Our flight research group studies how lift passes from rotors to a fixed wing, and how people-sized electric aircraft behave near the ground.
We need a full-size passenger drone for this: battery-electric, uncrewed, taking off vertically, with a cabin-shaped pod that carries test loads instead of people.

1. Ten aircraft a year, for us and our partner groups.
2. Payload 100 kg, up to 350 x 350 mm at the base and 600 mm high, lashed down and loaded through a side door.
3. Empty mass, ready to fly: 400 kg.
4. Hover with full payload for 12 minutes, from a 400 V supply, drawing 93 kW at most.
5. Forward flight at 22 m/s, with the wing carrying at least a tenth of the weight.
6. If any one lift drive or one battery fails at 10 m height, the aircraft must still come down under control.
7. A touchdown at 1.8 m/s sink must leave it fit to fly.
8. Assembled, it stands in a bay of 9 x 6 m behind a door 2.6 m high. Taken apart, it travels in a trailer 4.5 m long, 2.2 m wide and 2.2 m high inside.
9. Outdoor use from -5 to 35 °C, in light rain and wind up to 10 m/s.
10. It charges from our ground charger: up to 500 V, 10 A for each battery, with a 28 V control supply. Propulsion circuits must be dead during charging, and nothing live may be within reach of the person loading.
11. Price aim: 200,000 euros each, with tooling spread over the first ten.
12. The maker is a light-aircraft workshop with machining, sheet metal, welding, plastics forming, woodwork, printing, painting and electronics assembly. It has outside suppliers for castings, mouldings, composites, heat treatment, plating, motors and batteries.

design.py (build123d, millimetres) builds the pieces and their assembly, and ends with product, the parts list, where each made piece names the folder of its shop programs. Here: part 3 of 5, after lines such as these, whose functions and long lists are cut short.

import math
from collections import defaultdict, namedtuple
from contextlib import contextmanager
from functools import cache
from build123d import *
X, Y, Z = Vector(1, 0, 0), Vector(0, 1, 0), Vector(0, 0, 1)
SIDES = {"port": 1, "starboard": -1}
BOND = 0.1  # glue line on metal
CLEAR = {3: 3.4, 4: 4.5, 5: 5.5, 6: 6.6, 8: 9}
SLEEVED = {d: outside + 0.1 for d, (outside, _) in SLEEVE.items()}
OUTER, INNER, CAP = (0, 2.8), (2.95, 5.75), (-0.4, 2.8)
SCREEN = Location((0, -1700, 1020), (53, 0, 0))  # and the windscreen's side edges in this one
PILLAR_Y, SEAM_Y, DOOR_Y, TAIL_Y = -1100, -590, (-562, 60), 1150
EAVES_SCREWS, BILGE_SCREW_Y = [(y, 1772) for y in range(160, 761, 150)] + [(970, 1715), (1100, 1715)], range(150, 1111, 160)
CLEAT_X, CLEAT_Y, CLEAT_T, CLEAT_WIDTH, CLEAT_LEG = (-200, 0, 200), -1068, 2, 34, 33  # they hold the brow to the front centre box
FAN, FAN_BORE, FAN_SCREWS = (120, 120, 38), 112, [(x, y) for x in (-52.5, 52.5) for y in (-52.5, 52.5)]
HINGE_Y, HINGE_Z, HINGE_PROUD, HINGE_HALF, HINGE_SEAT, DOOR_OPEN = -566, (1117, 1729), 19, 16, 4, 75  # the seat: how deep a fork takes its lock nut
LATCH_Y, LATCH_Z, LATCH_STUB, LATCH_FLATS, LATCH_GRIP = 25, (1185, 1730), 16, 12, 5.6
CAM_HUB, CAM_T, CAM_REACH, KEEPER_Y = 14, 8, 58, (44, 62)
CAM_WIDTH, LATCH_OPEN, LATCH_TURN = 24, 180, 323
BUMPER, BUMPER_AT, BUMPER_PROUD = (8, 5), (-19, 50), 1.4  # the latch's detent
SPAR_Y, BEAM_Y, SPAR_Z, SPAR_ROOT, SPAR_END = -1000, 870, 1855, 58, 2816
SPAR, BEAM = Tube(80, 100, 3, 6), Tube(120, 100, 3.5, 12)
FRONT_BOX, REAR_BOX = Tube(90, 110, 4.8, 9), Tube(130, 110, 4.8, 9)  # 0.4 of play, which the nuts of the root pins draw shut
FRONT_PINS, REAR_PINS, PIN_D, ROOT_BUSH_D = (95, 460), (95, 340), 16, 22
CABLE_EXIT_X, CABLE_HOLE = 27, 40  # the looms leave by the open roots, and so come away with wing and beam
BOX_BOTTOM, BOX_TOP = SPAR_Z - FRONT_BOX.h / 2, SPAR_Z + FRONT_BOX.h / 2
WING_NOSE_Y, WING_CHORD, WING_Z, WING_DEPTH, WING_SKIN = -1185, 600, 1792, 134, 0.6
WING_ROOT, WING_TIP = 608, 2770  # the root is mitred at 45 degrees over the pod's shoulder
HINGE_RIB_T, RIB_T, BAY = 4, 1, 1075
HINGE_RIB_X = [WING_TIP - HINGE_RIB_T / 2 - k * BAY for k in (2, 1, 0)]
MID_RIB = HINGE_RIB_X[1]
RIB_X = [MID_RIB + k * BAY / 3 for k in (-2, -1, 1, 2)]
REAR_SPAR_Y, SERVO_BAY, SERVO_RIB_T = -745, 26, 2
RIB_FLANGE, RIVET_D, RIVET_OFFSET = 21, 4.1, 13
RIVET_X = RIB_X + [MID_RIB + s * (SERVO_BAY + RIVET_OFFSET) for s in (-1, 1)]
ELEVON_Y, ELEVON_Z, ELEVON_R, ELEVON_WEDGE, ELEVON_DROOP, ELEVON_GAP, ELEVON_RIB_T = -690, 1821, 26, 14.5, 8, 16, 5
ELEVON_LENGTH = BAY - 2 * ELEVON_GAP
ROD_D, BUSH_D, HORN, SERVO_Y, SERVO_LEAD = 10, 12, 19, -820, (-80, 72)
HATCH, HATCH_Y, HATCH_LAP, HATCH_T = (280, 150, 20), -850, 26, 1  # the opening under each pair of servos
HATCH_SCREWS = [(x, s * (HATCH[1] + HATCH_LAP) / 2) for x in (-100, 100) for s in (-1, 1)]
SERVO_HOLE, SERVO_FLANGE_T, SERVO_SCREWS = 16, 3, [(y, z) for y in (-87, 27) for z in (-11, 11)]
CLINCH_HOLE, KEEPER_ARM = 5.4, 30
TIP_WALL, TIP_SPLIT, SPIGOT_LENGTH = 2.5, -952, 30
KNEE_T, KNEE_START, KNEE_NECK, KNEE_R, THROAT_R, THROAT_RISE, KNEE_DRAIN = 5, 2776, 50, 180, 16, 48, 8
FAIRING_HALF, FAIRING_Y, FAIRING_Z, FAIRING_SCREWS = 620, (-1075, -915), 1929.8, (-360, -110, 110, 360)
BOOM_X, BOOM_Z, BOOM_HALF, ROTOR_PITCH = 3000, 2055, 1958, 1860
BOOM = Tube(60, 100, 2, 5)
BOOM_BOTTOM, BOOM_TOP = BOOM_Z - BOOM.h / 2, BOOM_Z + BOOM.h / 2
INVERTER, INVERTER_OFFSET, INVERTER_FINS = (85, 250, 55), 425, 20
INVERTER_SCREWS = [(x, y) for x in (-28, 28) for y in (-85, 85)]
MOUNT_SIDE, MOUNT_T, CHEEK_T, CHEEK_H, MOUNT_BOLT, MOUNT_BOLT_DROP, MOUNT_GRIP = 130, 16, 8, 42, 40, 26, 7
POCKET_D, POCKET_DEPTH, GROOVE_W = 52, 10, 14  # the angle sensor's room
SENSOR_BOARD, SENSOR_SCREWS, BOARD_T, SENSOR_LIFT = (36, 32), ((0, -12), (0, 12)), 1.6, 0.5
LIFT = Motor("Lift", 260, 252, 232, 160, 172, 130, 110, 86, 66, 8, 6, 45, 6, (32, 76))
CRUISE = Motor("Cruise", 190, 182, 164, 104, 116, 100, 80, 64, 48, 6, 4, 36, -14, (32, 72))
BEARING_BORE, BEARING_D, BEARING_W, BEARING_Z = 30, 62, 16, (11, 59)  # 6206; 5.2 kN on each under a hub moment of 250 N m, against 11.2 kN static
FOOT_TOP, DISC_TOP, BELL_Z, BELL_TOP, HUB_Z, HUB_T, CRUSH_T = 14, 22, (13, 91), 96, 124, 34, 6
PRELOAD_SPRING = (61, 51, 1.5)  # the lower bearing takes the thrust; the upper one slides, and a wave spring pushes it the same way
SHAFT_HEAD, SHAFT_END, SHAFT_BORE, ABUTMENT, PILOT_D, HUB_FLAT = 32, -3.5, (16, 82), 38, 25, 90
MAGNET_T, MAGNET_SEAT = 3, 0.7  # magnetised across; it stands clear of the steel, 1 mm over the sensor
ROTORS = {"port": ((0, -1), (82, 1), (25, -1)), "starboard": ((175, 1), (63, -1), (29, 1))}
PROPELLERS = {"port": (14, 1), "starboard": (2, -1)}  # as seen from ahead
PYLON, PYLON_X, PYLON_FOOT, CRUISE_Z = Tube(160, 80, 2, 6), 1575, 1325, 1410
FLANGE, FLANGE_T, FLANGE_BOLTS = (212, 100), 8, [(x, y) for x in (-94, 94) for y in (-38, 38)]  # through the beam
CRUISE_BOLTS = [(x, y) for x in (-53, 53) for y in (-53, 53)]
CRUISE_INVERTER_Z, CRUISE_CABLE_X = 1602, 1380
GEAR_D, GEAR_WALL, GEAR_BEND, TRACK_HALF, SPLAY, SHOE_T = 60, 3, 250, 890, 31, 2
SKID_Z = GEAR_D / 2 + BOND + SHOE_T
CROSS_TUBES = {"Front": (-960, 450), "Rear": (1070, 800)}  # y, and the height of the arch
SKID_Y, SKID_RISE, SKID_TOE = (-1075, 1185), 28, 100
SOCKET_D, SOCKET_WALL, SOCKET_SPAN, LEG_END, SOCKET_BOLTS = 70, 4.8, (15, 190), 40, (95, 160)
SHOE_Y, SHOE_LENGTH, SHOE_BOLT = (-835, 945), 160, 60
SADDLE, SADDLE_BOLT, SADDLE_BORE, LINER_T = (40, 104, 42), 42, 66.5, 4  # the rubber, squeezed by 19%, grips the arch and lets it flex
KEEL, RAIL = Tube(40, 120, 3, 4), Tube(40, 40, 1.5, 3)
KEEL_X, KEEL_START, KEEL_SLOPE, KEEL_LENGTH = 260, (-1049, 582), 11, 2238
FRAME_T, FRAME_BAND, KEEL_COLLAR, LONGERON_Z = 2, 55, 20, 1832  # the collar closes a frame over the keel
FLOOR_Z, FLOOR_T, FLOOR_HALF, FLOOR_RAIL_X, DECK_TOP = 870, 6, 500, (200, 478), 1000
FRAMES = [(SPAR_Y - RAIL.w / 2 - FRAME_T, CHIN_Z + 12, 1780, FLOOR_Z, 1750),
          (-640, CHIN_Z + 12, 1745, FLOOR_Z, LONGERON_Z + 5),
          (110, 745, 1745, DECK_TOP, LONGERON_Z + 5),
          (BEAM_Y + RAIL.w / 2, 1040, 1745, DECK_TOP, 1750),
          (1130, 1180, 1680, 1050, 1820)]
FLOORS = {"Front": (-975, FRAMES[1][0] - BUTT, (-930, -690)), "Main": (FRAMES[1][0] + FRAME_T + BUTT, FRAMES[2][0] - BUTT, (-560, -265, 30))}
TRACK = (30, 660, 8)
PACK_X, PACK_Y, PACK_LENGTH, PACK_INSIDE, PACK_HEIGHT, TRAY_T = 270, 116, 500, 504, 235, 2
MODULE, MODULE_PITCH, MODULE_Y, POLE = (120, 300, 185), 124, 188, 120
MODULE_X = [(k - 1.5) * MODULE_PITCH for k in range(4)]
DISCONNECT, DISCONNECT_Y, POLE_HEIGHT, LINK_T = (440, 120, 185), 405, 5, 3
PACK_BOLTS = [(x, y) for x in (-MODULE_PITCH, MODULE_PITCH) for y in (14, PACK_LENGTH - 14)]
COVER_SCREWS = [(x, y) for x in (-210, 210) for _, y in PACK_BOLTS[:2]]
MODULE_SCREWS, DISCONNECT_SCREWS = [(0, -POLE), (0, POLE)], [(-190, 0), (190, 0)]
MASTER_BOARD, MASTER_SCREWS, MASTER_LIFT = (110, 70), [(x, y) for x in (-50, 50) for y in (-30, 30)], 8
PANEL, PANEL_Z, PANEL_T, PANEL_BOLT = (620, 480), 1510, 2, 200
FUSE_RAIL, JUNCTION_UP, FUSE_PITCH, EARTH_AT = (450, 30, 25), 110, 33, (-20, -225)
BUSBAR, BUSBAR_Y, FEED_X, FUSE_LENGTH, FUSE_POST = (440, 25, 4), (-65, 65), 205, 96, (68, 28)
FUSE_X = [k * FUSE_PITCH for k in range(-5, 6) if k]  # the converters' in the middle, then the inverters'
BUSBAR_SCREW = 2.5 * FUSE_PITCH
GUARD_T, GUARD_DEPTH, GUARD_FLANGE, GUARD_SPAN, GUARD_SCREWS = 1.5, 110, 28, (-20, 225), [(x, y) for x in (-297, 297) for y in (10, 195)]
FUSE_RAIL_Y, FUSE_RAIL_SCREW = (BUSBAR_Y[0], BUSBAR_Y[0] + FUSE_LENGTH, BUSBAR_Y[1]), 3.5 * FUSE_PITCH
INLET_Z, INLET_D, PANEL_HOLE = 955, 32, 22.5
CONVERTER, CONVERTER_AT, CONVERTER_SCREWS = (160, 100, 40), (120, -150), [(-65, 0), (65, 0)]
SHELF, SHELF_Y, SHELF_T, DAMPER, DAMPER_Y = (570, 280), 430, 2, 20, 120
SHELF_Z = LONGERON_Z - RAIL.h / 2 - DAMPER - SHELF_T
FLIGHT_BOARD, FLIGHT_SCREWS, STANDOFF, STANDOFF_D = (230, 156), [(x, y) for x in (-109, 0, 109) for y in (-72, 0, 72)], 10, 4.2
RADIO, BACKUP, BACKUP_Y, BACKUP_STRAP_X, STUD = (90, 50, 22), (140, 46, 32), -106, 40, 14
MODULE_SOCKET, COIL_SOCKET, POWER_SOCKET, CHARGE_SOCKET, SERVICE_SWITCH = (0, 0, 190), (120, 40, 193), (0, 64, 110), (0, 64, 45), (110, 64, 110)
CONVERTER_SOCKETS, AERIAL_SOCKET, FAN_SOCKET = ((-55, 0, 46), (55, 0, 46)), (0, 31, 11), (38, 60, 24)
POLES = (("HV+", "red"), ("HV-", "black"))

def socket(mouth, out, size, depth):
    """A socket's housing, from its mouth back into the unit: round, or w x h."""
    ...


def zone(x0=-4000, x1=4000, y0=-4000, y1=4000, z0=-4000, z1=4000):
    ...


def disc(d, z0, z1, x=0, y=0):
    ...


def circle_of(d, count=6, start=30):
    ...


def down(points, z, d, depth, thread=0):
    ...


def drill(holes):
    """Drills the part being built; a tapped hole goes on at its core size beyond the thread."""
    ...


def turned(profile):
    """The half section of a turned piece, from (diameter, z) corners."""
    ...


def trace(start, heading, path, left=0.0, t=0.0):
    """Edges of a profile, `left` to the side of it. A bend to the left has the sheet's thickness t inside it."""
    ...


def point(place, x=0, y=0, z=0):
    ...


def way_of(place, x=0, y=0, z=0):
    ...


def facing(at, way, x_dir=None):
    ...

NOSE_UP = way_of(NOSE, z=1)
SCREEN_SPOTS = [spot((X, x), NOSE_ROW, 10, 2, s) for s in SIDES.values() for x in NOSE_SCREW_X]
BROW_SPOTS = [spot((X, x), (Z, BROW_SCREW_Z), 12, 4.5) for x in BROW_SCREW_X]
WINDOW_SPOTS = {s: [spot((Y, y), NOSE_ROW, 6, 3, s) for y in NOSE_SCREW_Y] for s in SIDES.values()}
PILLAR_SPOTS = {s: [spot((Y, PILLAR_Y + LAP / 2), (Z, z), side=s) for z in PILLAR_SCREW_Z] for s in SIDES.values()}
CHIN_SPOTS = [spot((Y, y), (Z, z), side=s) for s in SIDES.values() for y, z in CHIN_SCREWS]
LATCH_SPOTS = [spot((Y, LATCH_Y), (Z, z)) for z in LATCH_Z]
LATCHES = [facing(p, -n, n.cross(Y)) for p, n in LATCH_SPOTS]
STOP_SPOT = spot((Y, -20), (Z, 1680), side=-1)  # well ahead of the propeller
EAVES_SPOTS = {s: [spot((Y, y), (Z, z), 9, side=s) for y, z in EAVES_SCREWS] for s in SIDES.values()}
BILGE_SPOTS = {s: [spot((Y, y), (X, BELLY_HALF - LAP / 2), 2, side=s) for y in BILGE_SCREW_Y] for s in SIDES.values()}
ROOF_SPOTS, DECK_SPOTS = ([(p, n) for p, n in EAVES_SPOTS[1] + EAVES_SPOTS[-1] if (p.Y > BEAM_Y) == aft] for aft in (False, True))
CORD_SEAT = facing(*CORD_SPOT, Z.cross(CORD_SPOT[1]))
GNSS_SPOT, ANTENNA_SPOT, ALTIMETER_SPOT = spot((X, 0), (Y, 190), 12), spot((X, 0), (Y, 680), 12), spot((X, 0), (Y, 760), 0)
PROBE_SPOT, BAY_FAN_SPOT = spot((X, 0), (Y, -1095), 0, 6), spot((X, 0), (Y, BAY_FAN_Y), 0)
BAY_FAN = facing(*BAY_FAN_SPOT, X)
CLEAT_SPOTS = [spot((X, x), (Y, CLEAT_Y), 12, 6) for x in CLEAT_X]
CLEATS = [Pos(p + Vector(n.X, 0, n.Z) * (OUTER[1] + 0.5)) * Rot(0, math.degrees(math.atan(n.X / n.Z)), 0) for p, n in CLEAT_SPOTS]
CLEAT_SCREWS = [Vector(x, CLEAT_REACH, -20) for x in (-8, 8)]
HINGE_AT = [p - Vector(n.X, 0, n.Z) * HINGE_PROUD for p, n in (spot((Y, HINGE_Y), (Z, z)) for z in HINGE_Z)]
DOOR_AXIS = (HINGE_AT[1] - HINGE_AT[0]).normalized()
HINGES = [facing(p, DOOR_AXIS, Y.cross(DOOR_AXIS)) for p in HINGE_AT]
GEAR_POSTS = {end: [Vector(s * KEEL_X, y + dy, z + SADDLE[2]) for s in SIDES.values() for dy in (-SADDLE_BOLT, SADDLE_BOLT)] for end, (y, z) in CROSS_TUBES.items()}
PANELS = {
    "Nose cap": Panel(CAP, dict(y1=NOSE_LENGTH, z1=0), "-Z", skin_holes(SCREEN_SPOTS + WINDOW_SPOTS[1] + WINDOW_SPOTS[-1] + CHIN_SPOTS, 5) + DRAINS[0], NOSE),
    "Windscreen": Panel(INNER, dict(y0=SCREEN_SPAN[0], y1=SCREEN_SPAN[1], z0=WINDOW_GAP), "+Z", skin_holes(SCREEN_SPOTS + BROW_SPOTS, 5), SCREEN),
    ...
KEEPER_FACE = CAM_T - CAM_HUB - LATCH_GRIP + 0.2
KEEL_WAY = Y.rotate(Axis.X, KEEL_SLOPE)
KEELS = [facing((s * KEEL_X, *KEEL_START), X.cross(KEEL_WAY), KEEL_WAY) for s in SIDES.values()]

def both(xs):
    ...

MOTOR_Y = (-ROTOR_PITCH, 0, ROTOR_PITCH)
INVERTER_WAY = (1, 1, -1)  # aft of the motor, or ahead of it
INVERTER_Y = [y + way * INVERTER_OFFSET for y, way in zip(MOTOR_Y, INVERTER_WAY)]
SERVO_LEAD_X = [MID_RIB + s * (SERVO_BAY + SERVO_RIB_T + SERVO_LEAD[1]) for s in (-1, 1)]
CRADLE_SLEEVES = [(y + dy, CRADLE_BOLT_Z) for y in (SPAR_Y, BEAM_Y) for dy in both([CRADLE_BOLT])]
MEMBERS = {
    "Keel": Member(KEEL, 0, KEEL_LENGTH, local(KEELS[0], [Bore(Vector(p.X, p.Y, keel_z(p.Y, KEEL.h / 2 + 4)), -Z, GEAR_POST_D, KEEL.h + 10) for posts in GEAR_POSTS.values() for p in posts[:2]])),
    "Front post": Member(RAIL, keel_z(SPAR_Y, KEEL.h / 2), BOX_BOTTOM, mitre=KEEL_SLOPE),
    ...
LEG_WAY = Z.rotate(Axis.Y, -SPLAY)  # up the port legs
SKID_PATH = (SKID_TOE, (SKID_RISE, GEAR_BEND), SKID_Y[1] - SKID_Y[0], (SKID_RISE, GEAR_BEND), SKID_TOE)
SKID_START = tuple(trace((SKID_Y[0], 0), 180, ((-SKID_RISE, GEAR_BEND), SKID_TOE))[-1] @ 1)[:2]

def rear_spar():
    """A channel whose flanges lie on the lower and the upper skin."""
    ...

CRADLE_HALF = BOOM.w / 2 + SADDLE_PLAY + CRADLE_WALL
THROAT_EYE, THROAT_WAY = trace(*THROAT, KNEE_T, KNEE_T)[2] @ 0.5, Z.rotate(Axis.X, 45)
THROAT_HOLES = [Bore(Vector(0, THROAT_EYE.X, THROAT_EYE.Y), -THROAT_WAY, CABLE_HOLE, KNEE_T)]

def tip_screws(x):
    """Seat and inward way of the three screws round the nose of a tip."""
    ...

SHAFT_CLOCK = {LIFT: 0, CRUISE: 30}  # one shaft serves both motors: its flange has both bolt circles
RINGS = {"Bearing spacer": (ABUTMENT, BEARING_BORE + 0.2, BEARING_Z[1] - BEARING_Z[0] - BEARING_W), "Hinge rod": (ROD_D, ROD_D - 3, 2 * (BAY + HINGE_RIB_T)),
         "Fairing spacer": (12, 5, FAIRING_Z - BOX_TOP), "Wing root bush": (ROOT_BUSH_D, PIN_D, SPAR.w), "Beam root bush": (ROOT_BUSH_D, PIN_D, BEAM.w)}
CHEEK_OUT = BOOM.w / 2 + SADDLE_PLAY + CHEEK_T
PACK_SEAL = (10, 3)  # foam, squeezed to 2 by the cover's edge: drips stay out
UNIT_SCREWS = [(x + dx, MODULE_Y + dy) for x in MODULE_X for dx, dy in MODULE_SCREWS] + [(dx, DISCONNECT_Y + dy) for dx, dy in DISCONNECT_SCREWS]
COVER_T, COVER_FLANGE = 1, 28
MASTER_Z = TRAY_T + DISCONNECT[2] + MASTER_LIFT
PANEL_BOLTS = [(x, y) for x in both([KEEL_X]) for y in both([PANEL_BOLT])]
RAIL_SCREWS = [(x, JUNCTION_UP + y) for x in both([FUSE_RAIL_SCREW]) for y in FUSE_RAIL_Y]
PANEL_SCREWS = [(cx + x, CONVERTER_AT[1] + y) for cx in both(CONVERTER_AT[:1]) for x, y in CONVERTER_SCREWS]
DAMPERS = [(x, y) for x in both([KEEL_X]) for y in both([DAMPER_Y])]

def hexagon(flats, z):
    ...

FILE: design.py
def make_module():
    high = MODULE[2]
    with BuildPart() as module:
        Box(*MODULE, align=(Align.CENTER, Align.CENTER, Align.MIN))
        fillet(module.edges().filter_by(Axis.Z), 6)
        add([disc(22, high, high + POLE_HEIGHT, x, y) for x, y in MODULE_SCREWS] + [socket(MODULE_SOCKET, Z, (10, 6), 8)])
        drill(down(MODULE_SCREWS, high + POLE_HEIGHT, 6, 14) + down(MODULE_SCREWS, 14, 6, 14))
    return module.part


DISCONNECT_POLES = [(x, MODULE_Y + POLE + MODULE_PITCH - DISCONNECT_Y) for x in MODULE_X[::3]]
MASTER_Y = 22  # the board's middle, aft of the disconnect unit's
MASTER_POSTS = [(x, MASTER_Y + y) for x, y in MASTER_SCREWS]


def make_disconnect():
    high = DISCONNECT[2]
    with BuildPart() as unit:
        Box(*DISCONNECT, align=(Align.CENTER, Align.CENTER, Align.MIN))
        fillet(unit.edges().filter_by(Axis.Z), 6)
        add([disc(22, high, high + POLE_HEIGHT, x, y) for x, y in DISCONNECT_POLES] + [disc(6, high, high + MASTER_LIFT, x, y) for x, y in MASTER_POSTS])
        add([socket(COIL_SOCKET, Z, (19, 9), 10), socket(POWER_SOCKET, Y, (56, 27), 10), socket(CHARGE_SOCKET, Y, (16, 10), 10), socket(SERVICE_SWITCH, Y, 56, 10)])
        drill(down(DISCONNECT_POLES, high + POLE_HEIGHT, 6, 14) + down(DISCONNECT_SCREWS, 14, 6, 14) + down(MASTER_POSTS, high + MASTER_LIFT, 3, 8))
    return unit.part


def make_converter():
    with BuildPart() as converter:
        Box(*CONVERTER, align=(Align.CENTER, Align.CENTER, Align.MIN))
        add([socket(mouth, Z, (12, 8), 8) for mouth in CONVERTER_SOCKETS])
        drill(down(CONVERTER_SCREWS, 10, 5, 10))
    return converter.part


def make_radio():
    with BuildPart() as radio:
        Box(*RADIO, align=(Align.CENTER, Align.CENTER, Align.MIN))
        add(socket(AERIAL_SOCKET, Y, 6, 8))
    return radio.part


def make_fuse():
    """A fuse in its holder: a tab for the bar, a post for the lead, a foot."""
    with BuildPart() as fuse:
        add([zone(-9, 9, -9, 16, BUSBAR[2], BUSBAR[2] + 2), zone(-13, 13, 16, FUSE_LENGTH - 14, 0, FUSE_POST[1]), zone(-9, 9, FUSE_LENGTH - 14, FUSE_LENGTH + 8, 0, BUSBAR[2] + 2)])
        add(disc(5, FUSE_POST[1], FUSE_POST[1] + 9, 0, FUSE_POST[0]))
        drill(down([(0, 0), (0, FUSE_LENGTH)], 10, CLEAR[5], 10))
    return fuse.part


def grommet(grip, hole=CABLE_HOLE, bore=32):
    return [(bore, 2), (hole + 6, 2), (hole + 6, 0), (hole, 0), (hole, -grip), (hole + 3, -grip), (hole, -grip - 2), (bore, -grip - 2)]


def make_root_pin(box):
    """A shoulder bolt; a washer keeps the nut off the shoulder, so that it clamps the box on spar and bush."""
    with BuildPart() as pin:
        revolve(turned([(0, -box.w - 18), (12, -box.w - 18), (12, -box.w), (PIN_D - 0.03, -box.w), (PIN_D - 0.03, 0), (24, 0), (24, 11), (0, 11)]), Axis.Z)
        extrude(hexagon(8, 11), -6, mode=Mode.SUBTRACT)
    return pin.part


def puck(d, high):
    return [(0, -STUD), (16, -STUD), (16, 0), (d, 0), (d, high / 2), (d - high, high), (0, high)]


STOP_BUTTON = [(0, -45), (20, -45), (20, -14), (22, -14), (22, 0), (30, 0), (30, 10), (20, 10), (20, 16), (40, 16), (40, 24), (28, 30), (0, 30)]
SKID_PLUG = [(0, 0), (48, 0), (48, -18), (GEAR_D - 2 * (GEAR_WALL + BOND), -18), (GEAR_D - 2 * (GEAR_WALL + BOND), 0), (GEAR_D, 0), (GEAR_D, 3), (GEAR_D - 5, 5), (0, 5)]
CHARGE_INLET = [(0, -30), (28, -30), (28, -STUD), (INLET_D, -STUD), (INLET_D, 0), (42, 0), (42, 3), (38, 3), (36, 8), (0, 8)]
CLINCH_NUT = [(4, -0.9), (CLINCH_HOLE, -0.9), (CLINCH_HOLE, 0), (7.9, 0), (7.9, 2), (4, 2)]
LATCH_BUMPER = [(0, 0), (BUMPER[0], 0), (BUMPER[0] - 1.3, -BUMPER[1]), (0, -BUMPER[1])]
SHOULDER_SCREW = [(0, -13), (5, -13), (5, -8), (6, -8), (6, 0), (10, 0), (10, 4), (0, 4)]
THUMB_SCREW = [(0, -40), (5, -40), (5, 0), (10, 0), (10, 4), (20, 4), (20, 10), (0, 10)]
DAMPER_SECTION = [(5, 0), (20, 0), (20, DAMPER), (5, DAMPER), (5, DAMPER - 8), (0, DAMPER - 8), (0, 9), (5, 9)]
NUT_PLATE = [(4, 0), (10, 0), (25, 0.22), (25, 1), (7, 1), (7, 5), (4, 5)]
MAGNET = [(0, 0), (6, 0), (6, MAGNET_T), (0, MAGNET_T)]
PIN_WASHER, HUB_WASHERS = (30, 17, 3), {8: (18, 8.4, 4), 6: (14, 6.4, 3)}  # the hub's are conical, in pairs, and follow the wood as it dries


# ======== Layout, in the order of assembly ========

PLACES, BODIES = defaultdict(list), defaultdict(list, airframe=[])
JOINS, JOINTS, DRIVES, LOOPS, STEPS = [], [], [], [], [[]]


def copy_at(piece, place, body="airframe", **joins):
    """Places one more copy of a piece; joins are given as kind=copy or kind=[copies]."""
    PLACES[piece].append(place)
    name = f"{piece}-{len(PLACES[piece])}"
    BODIES[body].append(name)
    JOINS.extend([name, other, kind] for kind, others in joins.items() for other in ([others] if isinstance(others, str) else others))
    return name


def step(names, way, travel):
    """way: where the copies come from, or a list of moves from their place outward."""
    route = {"path": [list(move) for move in way]} if isinstance(way, list) else {"from": list(way), "travel": travel}
    STEPS[-1].append({"put": names} | (route if STEPS[-1] else {}))


def put(piece, place, way=None, travel=150, body="airframe", **joins):
    """Places a copy and fits it, from `way` or else along its own z."""
    name = copy_at(piece, place, body, **joins)
    step([name], way_of(place, z=1) if way is None else way, travel)
    return name


def put_all(piece, places, way=None, travel=150, body="airframe", **joins):
    names = [copy_at(piece, place, body, **joins) for place in places]
    step(names, way_of(places[0], z=1) if way is None else way, travel)
    return names


def bolted(bolt, nut, heads, grip, bolt_exit=(), nut_exit=()):
    """The exits lead out of the pod: further moves for the bolts, the whole way for the nuts."""
    out = way_of(heads[0], z=1)
    put_all(bolt, heads, [out * (grip + 30), *bolt_exit])
    put_all(nut, [head * Pos(0, 0, -grip) * FLIP for head in heads], nut_exit or [out * -30])


@contextmanager
def aside(name, way, travel=None):
    """A group that is built on the bench and then fitted."""
    STEPS.append([])
    yield
    steps = STEPS.pop()
    STEPS[-1].append({"group": name, "steps": steps})
    step(["@" + name], way, travel)


def place_of(name):
    piece, _, number = name.rpartition("-")
    return PLACES[piece][int(number) - 1]


def pattern(place, points, z=0, turn=Location()):
    return [place * Pos(x, y, z) * turn for x, y in points]


def put_panel(name, way, travel=500, **joins):
    return put(name, PANELS[name].place, way, travel, **joins)


def fit_sleeves(name):
    """A sleeve in each bolt hole of a box section; upright ones are bonded, as they would drop out before their bolt is in."""
    place, holes = place_of(name), MEMBERS[name.rpartition("-")[0]].holes
    for d, size in SLEEVED.items():
        if seats := [h for h in holes if h.d == size]:
            places = [place * facing(h.at + h.along * h.depth, -h.along) for h in seats]
            put_all(f"Sleeve M{d}x{seats[0].depth}", places, travel=seats[0].depth + 20, glue=[name] if abs(way_of(places[0], z=1).Z) > 0.5 else [])


def put_strap(piece, place, round_what):
    STEPS[-1].append({"put": [copy_at(piece, place, tie=round_what)], "in_place": "tied"})


def put_wet(piece, *onto):
    STEPS[-1].append({"put": [copy_at(piece, Location(), glue=onto)], "in_place": "poured"})


def fit_fan(seat, wall):
    put("Fan", seat)
    put_all("Fan screw", pattern(seat, FAN_SCREWS, -wall, FLIP), travel=30)


def through_hold(p, n):
    """The way from the inside of the skin out through the starboard side, which is closed after the door is hung."""
    return [n * 40, Vector(0, sum(DOOR_Y) / 2, 1400) - (p + n * 40), X * -1200]


def skin_nuts(spots, panel):
    """Bonded inside a panel on the bench, so that its screws go in from outside alone."""
    for p, n in spots:
        bed = BOND * (1.5 if panel == "Rear belly-1" and p.Y < BILGE_SCREW_Y[4] else 0.5)  # deeper in the turn of the bilge
        put("Nut plate", facing(p + n * (INNER[1] + bed), n), travel=30, glue=panel)


def skin_screws(spots, layer):
    for p, n in spots:
        put("Skin screw", facing(p + n * layer[0], -n), travel=40)


FLIP, FORE_AFT = Rot(180, 0, 0), Rot(0, 0, 90)
STANDING = facing((0, 0, 0), -X, Z)  # a member on end
CROSSWISE, RIBWISE = Plane.XZ.location, Plane.YZ.location  # a flat piece drawn in (x, z), or in (y, z)


def build_frame():
    keels = [put("Keel", KEELS[0])]
    frames = {k: put(f"Frame {'ABCDE'[k]}", Pos(0, FRAMES[k][0] + FRAME_T) * CROSSWISE, KEEL_WAY, KEEL_LENGTH + 100, weld=keels) for k in range(len(FRAMES))}
    keels.append(put("Keel", KEELS[1], -KEEL_WAY, KEEL_LENGTH + 100, weld=frames.values()))
    for keel, s in zip(keels, SIDES.values()):
        put_all("Gear post", [Pos(p) for posts in GEAR_POSTS.values() for p in posts if p.X * s > 0], -Z, 300, weld=keel)
    boxes = []
    for end, y, frame in (("Front", SPAR_Y, frames[0]), ("Rear", BEAM_Y, frames[3])):
        posts = [put(f"{end} post", Pos(s * KEEL_X, y) * STANDING, Z, 1400, weld=[keel, frame]) for keel, s in zip(keels, SIDES.values())]
        boxes.append(put(f"{end} centre box", Pos(0, y, SPAR_Z), Z, 300, weld=[*posts, frame]))
    for s in SIDES.values():
        put("Longeron", Pos(s * KEEL_X, 0, LONGERON_Z) * FORE_AFT, [Z * -300, X * (-s * KEEL_X), Y * -2500], weld=[*boxes, frames[1], frames[2]])
        put_all("Floor rail", [Pos(s * x, 0, FLOOR_Z - RAIL.h / 2) * FORE_AFT for x in FLOOR_RAIL_X], Z, 300, weld=[frames[k] for k in range(3)])
        put_all("Battery rail", [Pos(s * PACK_X + x, 0, DECK_TOP - RAIL.h / 2) * FORE_AFT for x in both([MODULE_PITCH])], Z, 300, weld=[frames[2], frames[3]])
    for piece in ("Rear post", "Longeron", "Floor rail", "Battery rail"):
        for k in range(len(PLACES[piece])):
            fit_sleeves(f"{piece}-{k + 1}")
    with aside("front belly", -Z, 500):
        skin_nuts(CHIN_SPOTS, put_panel("Front belly", -Z, glue=[frames[0], frames[1]]))
        stud_mounted("Air probe", "Panel nut M16", PROBE_SPOT, INNER, X)
    with aside("rear belly", -Z, 500):
        skin_nuts(BILGE_SPOTS[1] + BILGE_SPOTS[-1], put_panel("Rear belly", -Z, glue=[frames[2], frames[3], frames[4]]))
        stud_mounted("Radar altimeter", "Panel nut M16", ALTIMETER_SPOT, INNER)
        fit_fan(BAY_FAN * Pos(0, 0, INNER[1] + 0.15), INNER[1] - INNER[0])
    for k in (2, 3, 4):
        put_wet(f"Frame {'ABCDE'[k]} bead", frames[k], "Rear belly-1")
    for y, box, out in ((SPAR_Y, FRONT_BOX, 1), (BEAM_Y, REAR_BOX, -1)):
        put_all("Root grommet", [facing((x, y + out * box.w / 2, SPAR_Z), Y * out) for x in both([CABLE_EXIT_X])], travel=30)


def stud_mounted(piece, nut, where, layer, x_dir=None):
    p, n = where
    put(piece, facing(p + n * layer[0], -n, x_dir), travel=80)
    put(nut, facing(p + n * (layer[1] + 0.1), n), travel=50)


def build_gear():
    for end, (y, z) in CROSS_TUBES.items():
        seats = [Pos(x, y, z) for x in both([KEEL_X])]
        with aside(f"{end.lower()} arch", -Z, 150):
            tube = put(f"{end} cross tube", Pos(0, y))
            for seat in seats:
                for place, way in ((seat * FLIP, Z), (seat, -Z)):
                    put("Gear saddle", place, way, glue=put("Saddle liner", place, way, clamp=tube))
        for seat in seats:
            put_all("Saddle bolt, thread lock", pattern(seat, [(0, dy) for dy in both([SADDLE_BOLT])], -SADDLE[2], FLIP))
    for side, s in SIDES.items():
        skid_at, up = Pos(s * TRACK_HALF, 0, SKID_Z), Vector(s * LEG_WAY.X, 0, LEG_WAY.Z)
        sockets = [skid_at * facing((0, y, 0), up, Y.cross(up) * s) for y, _ in CROSS_TUBES.values()]
        with aside(f"{side} skid", -up, 200):
            skid = put("Skid", skid_at)
            put_all("Skid socket", sockets, weld=skid)
            line = Plane.YZ * Wire(trace(SKID_START, -SKID_RISE, SKID_PATH))
            for end, sign in ((0, -1), (1, 1)):
                put("Skid plug", skid_at * facing(line @ end, (line % end) * sign), glue=skid)
            for y in SHOE_Y:  # the bolts through the round tubes work in shear, and are only nipped up
                put("Skid shoe", skid_at * Pos(0, y) * FORE_AFT, -Z)
                bolted("Shoe bolt", "Lock nut M6", [skid_at * facing((s * SKID_Z, y + dy, 0), X * s) for dy in both([SHOE_BOLT])], 2 * SKID_Z)
        bolted("Bolt M8x80", "Lock nut M8", [socket * facing((SOCKET_D / 2, 0, z), X) for socket in sockets for z in SOCKET_BOLTS], SOCKET_D)


def half(s, y):
    """Frame of a knee: the port one as drawn, the starboard one turned about."""
    return Pos(0, y) * Rot(0, 0, 90 - 90 * s)

def build_knee(what, s, y, tube, spar, cradle):
    """The knee is welded on before anything is bonded to the spar."""
    walls = half(s, y) * Rot(0, 0, -90)
    sole, throat = (put(f"{what} knee {wall}", walls, way, weld=spar) for wall, way in (("sole", -Z), ("throat", Z)))
    plates = [put("Knee plate", half(s, y) * Pos(0, dy) * CROSSWISE, Y * math.copysign(1, s * dy), weld=[spar, sole, throat]) for dy in (-tube.w / 2, tube.w / 2 + KNEE_T)]
    put(cradle, Pos(s * BOOM_X, y, BOOM_BOTTOM) * FORE_AFT, weld=[sole, throat, *plates])
    put("Cradle grommet", walls * facing(THROAT_HOLES[0].at, THROAT_WAY), travel=20)
    put_all(f"{what} root bush", [facing((s * x, y - tube.w / 2, SPAR_Z), Y) for x in (FRONT_PINS if tube is SPAR else REAR_PINS)], glue=spar)
    put(f"{what} root plug", facing((s * SPAR_ROOT, y, SPAR_Z), X * -s, Y), glue=spar)


def rivet_rib(rib, rivet, x, t, spar):
    for way in (-1, 1):
        put(rivet, facing((x, SPAR_Y + way * (SPAR.w / 2 + BOND + t), SPAR_Z), Y * way), travel=20, stake=[rib, spar])


def span(s, x, t):
    """Places a piece that is t wide, centred x from the middle."""
    return Pos(s * x - t / 2)


def build_elevon(name, s, d, spar):
    """An elevon with its pushrod, servo and the servo's rib; d: 1 outboard of the middle rib, -1 inboard."""
    x, middle, away = MID_RIB + d * (SERVO_BAY + SERVO_RIB_T / 2), MID_RIB + d * BAY / 2, X * (s * d)
    shaft = Pos(s * (x + d * SERVO_RIB_T / 2), SERVO_Y, ELEVON_Z)
    eye = point(Pos(s * (MID_RIB + d * (ELEVON_GAP - 4)), SERVO_Y, ELEVON_Z) * Rot(-ELEVON_DROOP, 0, 0), z=HORN)
    far_eye = eye + Y * (ELEVON_Y - SERVO_Y)
    on_axis = lambda x, t: span(s, x, t) * Pos(0, ELEVON_Y, ELEVON_Z) * Rot(-ELEVON_DROOP, 0, 0)
    servo_rib = put("Servo rib" if s * d > 0 else "Mirrored servo rib", span(s, x, SERVO_RIB_T) * RIBWISE, glue=spar)
    put_all("Clinch nut", [shaft * facing((-s * d * SERVO_RIB_T, y, z), -away) for y, z in SERVO_SCREWS], travel=20, press=servo_rib)
    case = copy_at("Servo case", shaft * Rot(0, 90 - 90 * s * d, 0))
    arm = copy_at("Servo arm", shaft * Rot(-ELEVON_DROOP, 0, 90 - 90 * s * d), f"{name} servo")
    step([case, arm], -Z, 80)
    put_all("Servo screw, thread lock", [shaft * facing((s * d * SERVO_FLANGE_T, y, z), away) for y, z in SERVO_SCREWS], travel=20)
    put("Pushrod", Pos(eye), -away, 20, f"{name} pushrod")
    put("Pushrod pin, thread lock", facing(eye - away * 4, -away), travel=20, body=f"{name} servo")
    with aside(name, Y, 200):
        skin = put("Elevon skin", on_axis(middle, ELEVON_LENGTH), body=name)
        put("Elevon edge", on_axis(middle, ELEVON_LENGTH), Y, 30, name, glue=skin)
        for e in (0, -1, 1):
            rib = put("Elevon rib", on_axis(middle + e * (ELEVON_LENGTH - ELEVON_RIB_T) / 2, ELEVON_RIB_T) * RIBWISE, X * s * (e or 1), 600, name, glue=skin)
            if e:
                put("Elevon bush", on_axis(middle + e * (ELEVON_LENGTH / 2 - ELEVON_RIB_T), 0) * Rot(0, 90 * s * e, 0), X * s * e, 30, name, press=rib)
    put("Pushrod pin, thread lock", facing(far_eye - away * 4, -away), travel=20, body=name)
    hinge = {"type": "hinge", "axis": X}
    JOINTS.extend([hinge | {"name": name, "on": "airframe", "moves": f"{name} servo", "at": shaft.position, "range": [-25, 25]},
                   hinge | {"name": f"{name} pushrod", "on": f"{name} servo", "moves": f"{name} pushrod", "at": eye},
                   hinge | {"name": f"{name} hinge", "on": "airframe", "moves": name, "at": [s * middle, ELEVON_Y, ELEVON_Z]}])
    LOOPS.append({"between": [f"{name} pushrod", name], "at": far_eye, "axis": X})
    DRIVES.append({"joint": name, "by": [case, arm], "rated": 15, "peak": 25, "speed": 100})
    SERVOS[name] = case
    return servo_rib


def build_wing(side, s):
    with aside(f"{side} wing", X * s, 800):
        spar = put("Wing spar", Pos(0, SPAR_Y, SPAR_Z) * Rot(0, 90 - 90 * s, 0))
        build_knee("Wing", s, SPAR_Y, SPAR, spar, "Front cradle")
        stations = [(x, "Hinge rib") for x in HINGE_RIB_X[:2]] + [(HINGE_RIB_X[2], "Tip rib")] + [(x, "Wing rib") for x in RIB_X] + list(zip(RIVET_X[-2:], ("inner", "outer")))
        ribs = {}
        for x, piece in sorted(stations, reverse=True):  # they slide on dry from the root; the adhesive is run in at their place
            if piece == "Wing rib":
                ribs[x] = put(piece, Pos(s * x - RIVET_OFFSET) * RIBWISE, X * -s, x, glue=spar)
                rivet_rib(ribs[x], "Rib rivet", s * x, RIB_T, spar)
            elif piece.endswith("rib"):
                ribs[x] = put(piece, span(s, x, HINGE_RIB_T) * RIBWISE, X * -s, x, glue=spar)
            else:
                with aside(f"{side} {piece} elevon and servo", X * -s, x + BAY):
                    ribs[x] = build_elevon(f"{side} {piece} elevon", s, 1 if x > MID_RIB else -1, spar)
                rivet_rib(ribs[x], "Servo rib rivet", s * x, SERVO_RIB_T, spar)
        put_all("Servo lead grommet", [facing((s * x, SPAR_Y + SPAR.w / 2, SPAR_Z), Y) for x in SERVO_LEAD_X], [Y * 20, Z * 150])
        length = rear_spar().x1
        spars = [put("Rear spar", span(s, MID_RIB + d * (SERVO_BAY + length / 2), length), -Z, glue=[rib for x, rib in ribs.items() if 0 < d * (x - MID_RIB) < BAY - 1]) for d in (-1, 1)]
        rod_end = HINGE_RIB_X[0] - 1.5 * HINGE_RIB_T
        with aside(f"{side} hinge rod", X * -s, 2 * BAY + 50):
            on_axis = lambda length: span(s, rod_end + length / 2, length) * Pos(0, ELEVON_Y, ELEVON_Z) * RIBWISE
            put("Rod keeper", on_axis(HINGE_RIB_T), X * -s, glue=put("Hinge rod", on_axis(RINGS["Hinge rod"][2])))
        put("Servo screw, thread lock", facing((s * rod_end, ELEVON_Y - KEEPER_ARM, ELEVON_Z), X * -s), travel=20)
        skin = put(f"{side.title()} wing skin", Location(), -Y, WING_CHORD, glue=[*ribs.values(), *spars])  # sprung open, wrapped on from the nose and strapped down
        hatch = Pos(s * MID_RIB, HATCH_Y, WING_Z)
        for x, y in HATCH_SCREWS:
            put("Nut plate", hatch * Pos(x, y, WING_SKIN), [Z * 2, Y * -y / 3, Z * -100], glue=skin)
        put("Servo hatch", hatch * FLIP)
        put_all("Hatch screw", pattern(hatch, HATCH_SCREWS, -HATCH_T, FLIP), travel=30)
        tip_rib, screws_x = ribs[HINGE_RIB_X[2]], s * (WING_TIP + SPIGOT_LENGTH / 2)
        put("Tip spigot", Pos(screws_x), X * s, glue=tip_rib)
        nose = put(f"{side.title()} tip nose", Location(), -Y, 300)
        put(f"{side.title()} tip tail", Location(), Y, 300, glue=[nose, tip_rib])
        for p, n in tip_screws(screws_x):
            put("Tip screw", facing(p, -n), travel=30)
    with aside(f"{side} beam", X * s, 600):
        beam = put("Rear beam", Pos(0, BEAM_Y, SPAR_Z) * Rot(0, 90 - 90 * s, 0))
        build_knee("Beam", s, BEAM_Y, BEAM, beam, "Rear cradle")
        fit_sleeves(beam)
        put("Beam grommet", facing((s * CRUISE_CABLE_X, BEAM_Y + BEAM.w / 2, SPAR_Z), Y), travel=30)
    for what, y, box, xs, out in (("Wing", SPAR_Y, FRONT_BOX, FRONT_PINS, 1), ("Beam", BEAM_Y, REAR_BOX, REAR_PINS, -1)):
        heads, from_below = [facing((s * x, y - out * box.w / 2, SPAR_Z), Y * -out) for x in xs], [Y * 40 * out, Z * -160, X * 1500 * s]
        put_all(f"{what} pin", heads, travel=box.w + 30)
        put_all("Pin washer", [head * Pos(0, 0, -box.w) * FLIP for head in heads], from_below)
        put_all("Flange lock nut M12", [head * Pos(0, 0, -box.w - PIN_WASHER[2]) * FLIP for head in heads], from_below)


Unit = namedtuple("Unit", "motor mount rotor hand stator sensor inverter")
UNITS, SERVOS = {}, {}


def build_motor(name, m, mount, rotor, leads):
    """One motor on its mount. rotor: the same frame, turned with the blades; leads: the angle at which the phase leads leave."""
    up = way_of(mount, z=1)
    housing = put(f"{m.name} carrier", mount)
    stator = put(f"{m.name} stator", mount * Rot(0, 0, leads))
    put_all("Stator screw, thread lock", pattern(mount, circle_of(m.stator_circle), FOOT_TOP, FLIP), travel=40)
    rings = []
    for z, way in zip(BEARING_Z, (-up, up)):
        if rings:
            put("Bearing spacer", rotor * Pos(0, 0, BEARING_Z[0] + BEARING_W), body=name)
            put("Preload wave washer", mount * Pos(0, 0, z - PRELOAD_SPRING[2]))
        rings.append(copy_at("Bearing inner ring", rotor * Pos(0, 0, z), name))
        step([copy_at("Bearing outer ring", mount * Pos(0, 0, z), press=[housing] * (z == BEARING_Z[0])), rings[-1]], way, 100)
    with aside(f"{name} bell", up, 150):
        drum = put(f"{m.name} bell", rotor, body=name)
        magnets = put(f"{m.name} magnet ring", rotor * Pos(0, 0, m.stack[0] - 2), -up, body=name, glue=drum)
        shaft = put("Motor shaft", rotor * Rot(0, 0, SHAFT_CLOCK[m]), -up, body=name, press=[drum, *rings])
        put("Sensor magnet", rotor * Pos(0, 0, SHAFT_END + MAGNET_SEAT - MAGNET_T), -up, body=name, glue=shaft)
    put("Shaft nut, thread lock", rotor * Pos(0, 0, BEARING_Z[0]) * FLIP, body=name)
    with aside(f"{name} mount", -up, 100):
        seat = put(f"{m.name} mount", mount)
        put_all("Sensor washer", pattern(mount, SENSOR_SCREWS, -POCKET_DEPTH), travel=30)
        sensor = put("Angle sensor board", mount * Pos(0, 0, SENSOR_LIFT - POCKET_DEPTH), travel=30)
        put_all("Sensor screw, thread lock", pattern(mount, SENSOR_SCREWS, SENSOR_LIFT + BOARD_T - POCKET_DEPTH), travel=30)
        put("Sensor seal", mount, travel=30, glue=seat)
    put_all("Motor screw, thread lock", pattern(mount, circle_of(m.foot_circle), -MOUNT_GRIP, FLIP), travel=100)
    JOINTS.append({"name": name, "type": "hinge", "on": "airframe", "moves": name, "at": point(mount, z=BEARING_Z[1]), "axis": up})
    rated, peak, rpm = (77, 115, 2650) if m is LIFT else (38, 60, 3300)
    DRIVES.append({"joint": name, "by": [stator, magnets], "rated": rated, "peak": peak, "speed": 6 * rpm})
    return stator, sensor


def build_boom(side, s):
    inboard, across_boom = X * -s, lambda y, z, out: facing((s * (BOOM_X + out), y, z), X * s)
    with aside(f"{side} boom", Z, 200):
        tube = put(f"{side.title()} boom", Pos(s * BOOM_X, 0, BOOM_Z) * FORE_AFT)
        fit_sleeves(tube)
        for end in (-1, 1):
            put("Boom cap", facing((s * BOOM_X, end * BOOM_HALF, BOOM_Z), Y * end, X), glue=tube)
    bolted("Mount bolt", "Lock nut M8", [across_boom(y, z, CRADLE_HALF) for y, z in CRADLE_SLEEVES], 2 * CRADLE_HALF)
    for row, y, aft, inverter_y, (angle, hand) in zip(("front", "middle", "rear"), MOTOR_Y, INVERTER_WAY, INVERTER_Y, ROTORS[side]):
        name, seat = f"{side} {row} rotor", Pos(s * BOOM_X, y, BOOM_TOP + MOUNT_T)
        mount, rotor = seat * Rot(0, 0, 90 + 90 * s), seat * Rot(0, 0, angle)
        with aside(f"{name} motor", Z, 200):
            stator, sensor = build_motor(name, LIFT, mount, rotor, -30 * s * aft)
        bolted("Mount bolt", "Lock nut M8", [across_boom(y + dy, BOOM_TOP - MOUNT_BOLT_DROP, CHEEK_OUT) for dy in both([MOUNT_BOLT])], 2 * CHEEK_OUT)
        at = facing((s * (BOOM_X - BOOM.w / 2), inverter_y, BOOM_Z), inboard, (Y * -aft).cross(inboard))
        inverter = put("Inverter", at)
        put_all("Inverter screw, thread lock", pattern(at, INVERTER_SCREWS, -BOOM.w, FLIP))
        put_strap("Inverter strap", at * Pos(0, 15 - INVERTER[1] / 2), [inverter, tube])
        UNITS[name] = Unit(LIFT, mount, rotor, hand, stator, sensor, inverter)


def build_pylon(side, s):
    name, (angle, hand), under = f"{side} propeller", PROPELLERS[side], Pos(s * PYLON_X, BEAM_Y, SPAR_Z - BEAM.h / 2 - FLANGE_T)
    with aside(f"{side} pylon", -Z, 200):
        fit_sleeves(put("Pylon", facing((s * PYLON_X, BEAM_Y, 0), Y, Z), -Z, weld=put("Pylon plate", under)))
    bolted("Pylon bolt", "Lock nut M8", pattern(under, FLANGE_BOLTS, BEAM.h + FLANGE_T), BEAM.h + FLANGE_T)
    seat = facing((s * PYLON_X, BEAM_Y - PYLON.h / 2 - MOUNT_T, CRUISE_Z), -Y, X)
    mount, rotor = seat * Rot(0, 0, -90), seat * Rot(0, 0, angle)
    with aside(f"{name} motor", -Y, 200):
        stator, sensor = build_motor(name, CRUISE, mount, rotor, -90 * s)
    put_all("Cruise mount bolt, thread lock", pattern(mount, CRUISE_BOLTS, -MOUNT_T - PYLON.h, FLIP))
    at = facing((s * PYLON_X, BEAM_Y + PYLON.h / 2, CRUISE_INVERTER_Z), Y, X)
    inverter = put("Inverter", at)
    put_all("Pylon inverter screw, thread lock", pattern(at, INVERTER_SCREWS, -PYLON.h, FLIP))
    UNITS[name] = Unit(CRUISE, mount, rotor, hand, stator, sensor, inverter)


EQUIPMENT = facing((0, BEAM_Y - RAIL.w / 2, PANEL_Z), -Y, X)
FUSE_BOARD = EQUIPMENT * Pos(0, JUNCTION_UP, PANEL_T + FUSE_RAIL[2])
AVIONICS = Pos(0, SHELF_Y, SHELF_Z)
PACKS = {side: Pos(s * PACK_X, PACK_Y, DECK_TOP) for side, s in SIDES.items()}


def build_equipment():
    with aside("equipment panel", -Y, 150):
        put("Equipment panel", EQUIPMENT)
        put_all("Fuse rail", pattern(FUSE_BOARD, [(0, y) for y in FUSE_RAIL_Y], -FUSE_RAIL[2]))
        put_all("Rail screw, thread lock", pattern(EQUIPMENT, RAIL_SCREWS, 0, FLIP), travel=30)
        bolted("Earth screw", "Lock nut M5", pattern(EQUIPMENT, [EARTH_AT], PANEL_T), PANEL_T)
        put_all("Converter", [EQUIPMENT * Pos(s * CONVERTER_AT[0], CONVERTER_AT[1], PANEL_T) * Rot(0, 0, 90 - 90 * s) for s in SIDES.values()])
        put_all("Screw M5x10, thread lock", pattern(EQUIPMENT, PANEL_SCREWS, 0, FLIP), travel=30)
        for (net, _), y in zip(POLES, BUSBAR_Y):
            row = lambda xs, z=0: pattern(FUSE_BOARD, [(x, y) for x in xs], z)
            with aside(f"{net} busbar", -Y, 50):
                bar = put("Busbar", row([0])[0])
                put_all("Busbar stud", row(FUSE_X), Y, 30, press=bar)
                put_all("Feed stud", row(both([FEED_X])), Y, 30, press=bar)
            put_all("Fuse screw, thread lock", row(both([BUSBAR_SCREW]), BUSBAR[2]), travel=50)
            put_all("Flange lock nut M8", row(both([FEED_X]), BUSBAR[2]), travel=50)
        on_fuses = lambda y, z: pattern(FUSE_BOARD, [(x, BUSBAR_Y[0] + y) for x in FUSE_X], z)
        put_all("Inverter fuse", on_fuses(0, 0)[:4] + on_fuses(0, 0)[6:])
        put_all("Converter fuse", on_fuses(0, 0)[4:6])
        put_all("Fuse screw, thread lock", on_fuses(FUSE_LENGTH, BUSBAR[2] + 2), travel=50)
        put_all("Flange lock nut M5", on_fuses(0, BUSBAR[2] + 2) + on_fuses(*FUSE_POST) + on_fuses(BUSBAR_Y[1] - BUSBAR_Y[0], BUSBAR[2]), travel=50)
    bolted("Bolt M6x55", "Flange lock nut M6", pattern(EQUIPMENT, PANEL_BOLTS, PANEL_T), PANEL_T + RAIL.w, [Y * -50, X * 1500], [Y * 60, X * 1500])
    with aside("avionics tray", -Z, 150):
        tray = put("Avionics tray", AVIONICS)
        put_all("Standoff", pattern(AVIONICS, FLIGHT_SCREWS), -Z, 30, press=tray)
        put("Flight computer board", AVIONICS * Pos(0, 0, STANDOFF))
        put_all("Board screw, thread lock", pattern(AVIONICS, FLIGHT_SCREWS, STANDOFF + BOARD_T), travel=30)
        put("Radio", AVIONICS * Pos(0, 108, SHELF_T), glue=tray)  # on foam tape
        backup = put("Backup battery", AVIONICS * Pos(0, BACKUP_Y, SHELF_T))
        for x in both([BACKUP_STRAP_X]):
            put_strap("Battery strap", AVIONICS * Pos(x, BACKUP_Y, (BACKUP[2] + SHELF_T) / 2), [backup, tray])
        put_all("Damper", pattern(AVIONICS, DAMPERS, SHELF_T))
        put_all("Screw M5x10, thread lock", pattern(AVIONICS, DAMPERS, 0, FLIP), travel=30)
    put_all("Damper screw, thread lock", pattern(AVIONICS, DAMPERS, SHELF_T + DAMPER + RAIL.h))
    for which, (front, rear, bolts) in FLOORS.items():
        put(f"{which} floor", Pos(0, (front + rear) / 2, FLOOR_Z), [Z * 250, X * 1500])
        for x in FLOOR_RAIL_X:
            tracked = which == "Main" and x == FLOOR_RAIL_X[0]
            top = FLOOR_Z + FLOOR_T + TRACK[2] * tracked
            if tracked:
                put_all("Cargo track", [Pos(at, bolts[1], top - TRACK[2]) for at in both([x])])
            for s in SIDES.values():
                bolted("Track bolt" if tracked else "Bolt M6x55", "Flange lock nut M6", [Pos(s * x, y, top) for y in bolts], top - FLOOR_Z + RAIL.h,
                       nut_exit=[Z * -15, Z * -500 if which == "Main" else X * 1000 * s])
    stud_mounted("Charge inlet", "Panel nut M32", (Vector(0, FRAMES[2][0], INLET_Z), Y), (0, FRAME_T - BOND))


def build_pack(side, s):
    pack, poles = PACKS[side], TRAY_T + MODULE[2] + POLE_HEIGHT
    with aside(f"{side} pack", [Z * 20, X * (s * 1100)]):
        tray = put("Battery tray", pack * FORE_AFT)
        put_all("Pack seal", pattern(pack, [(x, PACK_LENGTH / 2) for x in both([(PACK_INSIDE - PACK_SEAL[1]) / 2])], TRAY_T), travel=260, glue=tray)
        put_all("Battery module", [pack * Pos(x, MODULE_Y, TRAY_T) * Rot(0, 0, 180 * k) for k, x in enumerate(MODULE_X)], travel=260)
        put("Disconnect unit", pack * Pos(0, DISCONNECT_Y, TRAY_T), travel=260)
        put_all("Module screw, thread lock", pattern(pack, UNIT_SCREWS, 0, FLIP), travel=30)
        links = pattern(pack, [(-MODULE_PITCH, MODULE_Y - POLE), (0, MODULE_Y + POLE), (MODULE_PITCH, MODULE_Y - POLE)], poles)
        links += pattern(pack, [(x, MODULE_Y + POLE + MODULE_PITCH / 2) for x in MODULE_X[::3]], poles, FORE_AFT)
        put_all("Module link", links)
        put_all("Module screw, thread lock", [link * Pos(x, 0, LINK_T) for link in links for x in both([MODULE_PITCH / 2])], travel=60)
        master = pack * Pos(0, DISCONNECT_Y + MASTER_Y, MASTER_Z)
        put("Battery master board", master)
        put_all("Board screw, thread lock", pattern(master, MASTER_SCREWS, BOARD_T), travel=60)
        with aside(f"{side} battery cover", Z, PACK_HEIGHT + 20):  # the pack is shut before it leaves the bench, on a lift table
            put("Battery cover", pack)
            fit_fan(pack * Pos(0, MODULE_Y, PACK_HEIGHT), COVER_T)
        bolted("Cover screw", "Lock nut M5", pattern(pack, COVER_SCREWS, TRAY_T + COVER_T), TRAY_T + COVER_T)
    for row in (PACK_BOLTS[::2], PACK_BOLTS[1::2]):  # the nuts come in over the keel, under the pack's middle
        bolted("Pack bolt", "Flange lock nut M8", pattern(pack, row, TRAY_T + COVER_T), TRAY_T + COVER_T + RAIL.h, nut_exit=[Z * -15, Y * (PACK_LENGTH / 2 - row[0][1]), X * (s * 1100)])


FRAME_COPIES = [f"Frame {letter}-1" for letter in "ABCDE"]


def fit_roof():
    with aside("roof", Z, 500):
        skin_nuts(ROOF_SPOTS, put_panel("Roof", Z, glue=FRAME_COPIES[1:3]))
        stud_mounted("Satellite receiver", "Panel nut M16", GNSS_SPOT, INNER)
        stud_mounted("Radio antenna", "Panel nut M16", ANTENNA_SPOT, INNER)
    for letter in "BC":
        put_wet(f"Frame {letter} roof bead", f"Frame {letter}-1", "Roof-1")


def hang_door(pillar, quarter):
    put("Door seal", Location(), X, glue=pillar)
    turns = (FLIP, Location())
    for level, hinge, turn in zip(("Lower", "Upper"), HINGES, turns):
        fork = put(f"{level} hinge fork", hinge, X, glue=pillar)
        put("Lock nut M5", hinge * turn * Pos(0, 0, HINGE_SEAT - HINGE_HALF) * FLIP, travel=30, glue=fork)
    out = way_of(HINGES[0], x=1)
    with aside("door", [out * 7, Y * 40, out * 300]):
        door = put("Door", Location(), body="door")
        put("Cord eye", CORD_SEAT, body="door", glue=door)
        for level, hinge in zip(("Lower", "Upper"), HINGES):
            put(f"{level} hinge leaf", hinge, X, body="door", glue=door)
    for hinge, turn in zip(HINGES, turns):  # turned out by hand, they let the door come off for loading
        put("Hinge pin", hinge * turn * Pos(0, 0, HINGE_HALF), travel=2 * HINGE_HALF + 30)
    JOINTS.append({"name": "door", "type": "hinge", "on": "airframe", "moves": "door", "at": HINGE_AT[0], "axis": -DOOR_AXIS, "range": [0, DOOR_OPEN],
                   "after": {"lower latch": LATCH_OPEN, "upper latch": LATCH_OPEN}, "holds_by": "hand"})  # the axis leans inward, so it falls shut
    for name, at, (p, n) in zip(("lower latch", "upper latch"), LATCHES, LATCH_SPOTS):
        inside = through_hold(p, n)
        keeper = put(f"{name.capitalize()} keeper", at, inside, glue=quarter)
        put("Latch bumper", at * Pos(*BUMPER_AT, KEEPER_FACE + BUMPER[1] - BUMPER_PROUD), inside, glue=keeper)
        put("Latch knob", at, body=name)
        washer = put("Latch friction washer", at * Pos(0, 0, -LATCH_GRIP), inside, body=name)
        put("Latch cam", at * Pos(0, 0, -LATCH_GRIP - CAM_HUB), inside, body=name)
        put("Latch washer", at * Pos(0, 0, -LATCH_GRIP - CAM_HUB) * FLIP, inside, body=name)
        put("Latch screw", at * Pos(0, 0, -LATCH_GRIP - CAM_HUB - 1) * FLIP, inside, body=name)
        JOINTS.append({"name": name, "type": "hinge", "on": "door", "moves": name, "at": p, "axis": -n, "range": [0, LATCH_TURN], "holds_by": [washer, door]})


def close_pod():
    put("Busbar guard", EQUIPMENT * Pos(0, 0, PANEL_T) * FORE_AFT, [Y * -400, X * 1500])
    bolted("Cover screw", "Lock nut M5", pattern(EQUIPMENT, GUARD_SCREWS, PANEL_T + GUARD_T), PANEL_T + GUARD_T)
    put("Bulkhead", Pos(0, FRAMES[2][0] - BOND) * CROSSWISE, [Y * -80, Z * -60, X * 2000], glue=FRAME_COPIES[2])
    with aside("rear deck", Z, 500):
        skin_nuts(DECK_SPOTS, put_panel("Rear deck", Z, glue=FRAME_COPIES[4]))
    put_wet("Frame E roof bead", FRAME_COPIES[4], "Rear deck-1")
    with aside("glazing", [Vector(0, -2, -1), Y * -1000]):
        skin_nuts(SCREEN_SPOTS + BROW_SPOTS, put_panel("Windscreen", Z))
        for side, s in SIDES.items():
            skin_nuts(WINDOW_SPOTS[s] + PILLAR_SPOTS[s], put_panel(f"{side.title()} window", way_of(SCREEN, z=-1)))
            put(f"{side.title()} glazing strap", Location(), way_of(SCREEN, -s, 0, -1), 100, glue=["Windscreen-1", f"{side.title()} window-1"])
        put_panel("Brow", way_of(SCREEN, z=1))
        skin_screws(BROW_SPOTS, OUTER)
    for k, (cleat, (p, n)) in enumerate(zip(CLEATS, CLEAT_SPOTS), 1):
        with aside(f"brow cleat {k}", [Vector(0, -20, -150), Z * -300, Y * 200, X * 1500]):
            seat = p + n * ((cleat.position - p).dot(n) + CLEAT_T)
            put("Nut plate", facing(seat, n), -Z, 50, glue=put("Brow cleat", cleat))
        put_all("Cleat screw, thread lock", [cleat * facing(at - Y * CLEAT_T, -Y) for at in CLEAT_SCREWS], [Y * -15, Z * -450, Y * 200, X * 1500])
    skin_screws(CLEAT_SPOTS, OUTER)
    put_panel("Nose cap", [NOSE_UP * -150, Y * -900])
    skin_screws(CHIN_SPOTS + SCREEN_SPOTS + WINDOW_SPOTS[1] + WINDOW_SPOTS[-1], CAP)
    middle = put_panel("Middle belly", -Z)
    pillar = put_panel("Door pillar", X, glue=["Front belly-1", "Roof-1", *FRAME_COPIES[:2]])
    for end in ("Front", "Rear"):  # laid wet by hand
        put_wet(f"{end} seam tape", middle, f"{end} belly-1")
    for side, s in SIDES.items():
        put_panel(f"{side.title()} quarter", X * s)
        skin_screws(EAVES_SPOTS[s] + BILGE_SPOTS[s], OUTER)
        put(f"{side.title()} eaves seal", Location(), X * s, glue="Roof-1")
    hang_door(pillar, "Port quarter-1")
    with aside("starboard side", -X, 500):
        put_panel("Starboard side", -X, glue=["Front belly-1", middle, "Roof-1", *FRAME_COPIES[:2]])
        stud_mounted("Stop button", "Panel nut M22", STOP_SPOT, OUTER)
    skin_screws(PILLAR_SPOTS[1] + PILLAR_SPOTS[-1], OUTER)
    for letter in "AB":  # through the door
        put_wet(f"Frame {letter} bead", f"Frame {letter}-1", "Front belly-1", pillar, "Starboard side-1")
    put_wet("Front roof seal", "Front centre box-1", "Brow-1", "Roof-1")
    put_wet("Roof seal", "Rear centre box-1", "Roof-1", "Rear deck-1")
    put_panel("Tail cap", Y, glue=["Rear belly-1", "Rear deck-1"])
    screws = [(x, SPAR_Y) for x in FAIRING_SCREWS]
    put_all("Fairing spacer", pattern(Location(), screws, BOX_TOP))
    put("Roof fairing", Pos(0, sum(FAIRING_Y) / 2, FAIRING_Z))
    put_all("Fairing screw, thread lock", pattern(Location(), screws, FAIRING_Z + 1))


def fit_airscrews():
    for name, unit in UNITS.items():
        m, rotor = unit.motor, unit.rotor
        put(f"{m.name} hub spacer", rotor, body=name)
        put(f"{'Lift rotor' if m is LIFT else 'Cruise propeller'} {'CCW' if unit.hand > 0 else 'CW'}", rotor * Pos(0, 0, HUB_Z + HUB_T / 2), body=name)
        put(f"{m.name} crush plate", rotor * Pos(0, 0, HUB_Z + HUB_T), body=name)
        put_all(f"{m.name} hub washers", pattern(rotor, circle_of(m.hub_circle), HUB_Z + HUB_T + CRUSH_T), body=name)
        put_all(f"{m.name} hub bolt, thread lock", pattern(rotor, circle_of(m.hub_circle), HUB_Z + HUB_T + CRUSH_T + HUB_WASHERS[m.bolt][2]), body=name)


build_frame()
build_gear()
build_equipment()
for side in SIDES.items():
    build_pack(*side)
fit_roof()
for build in (build_wing, build_boom, build_pylon):
    for side in SIDES.items():
        build(*side)
close_pod()
fit_airscrews()
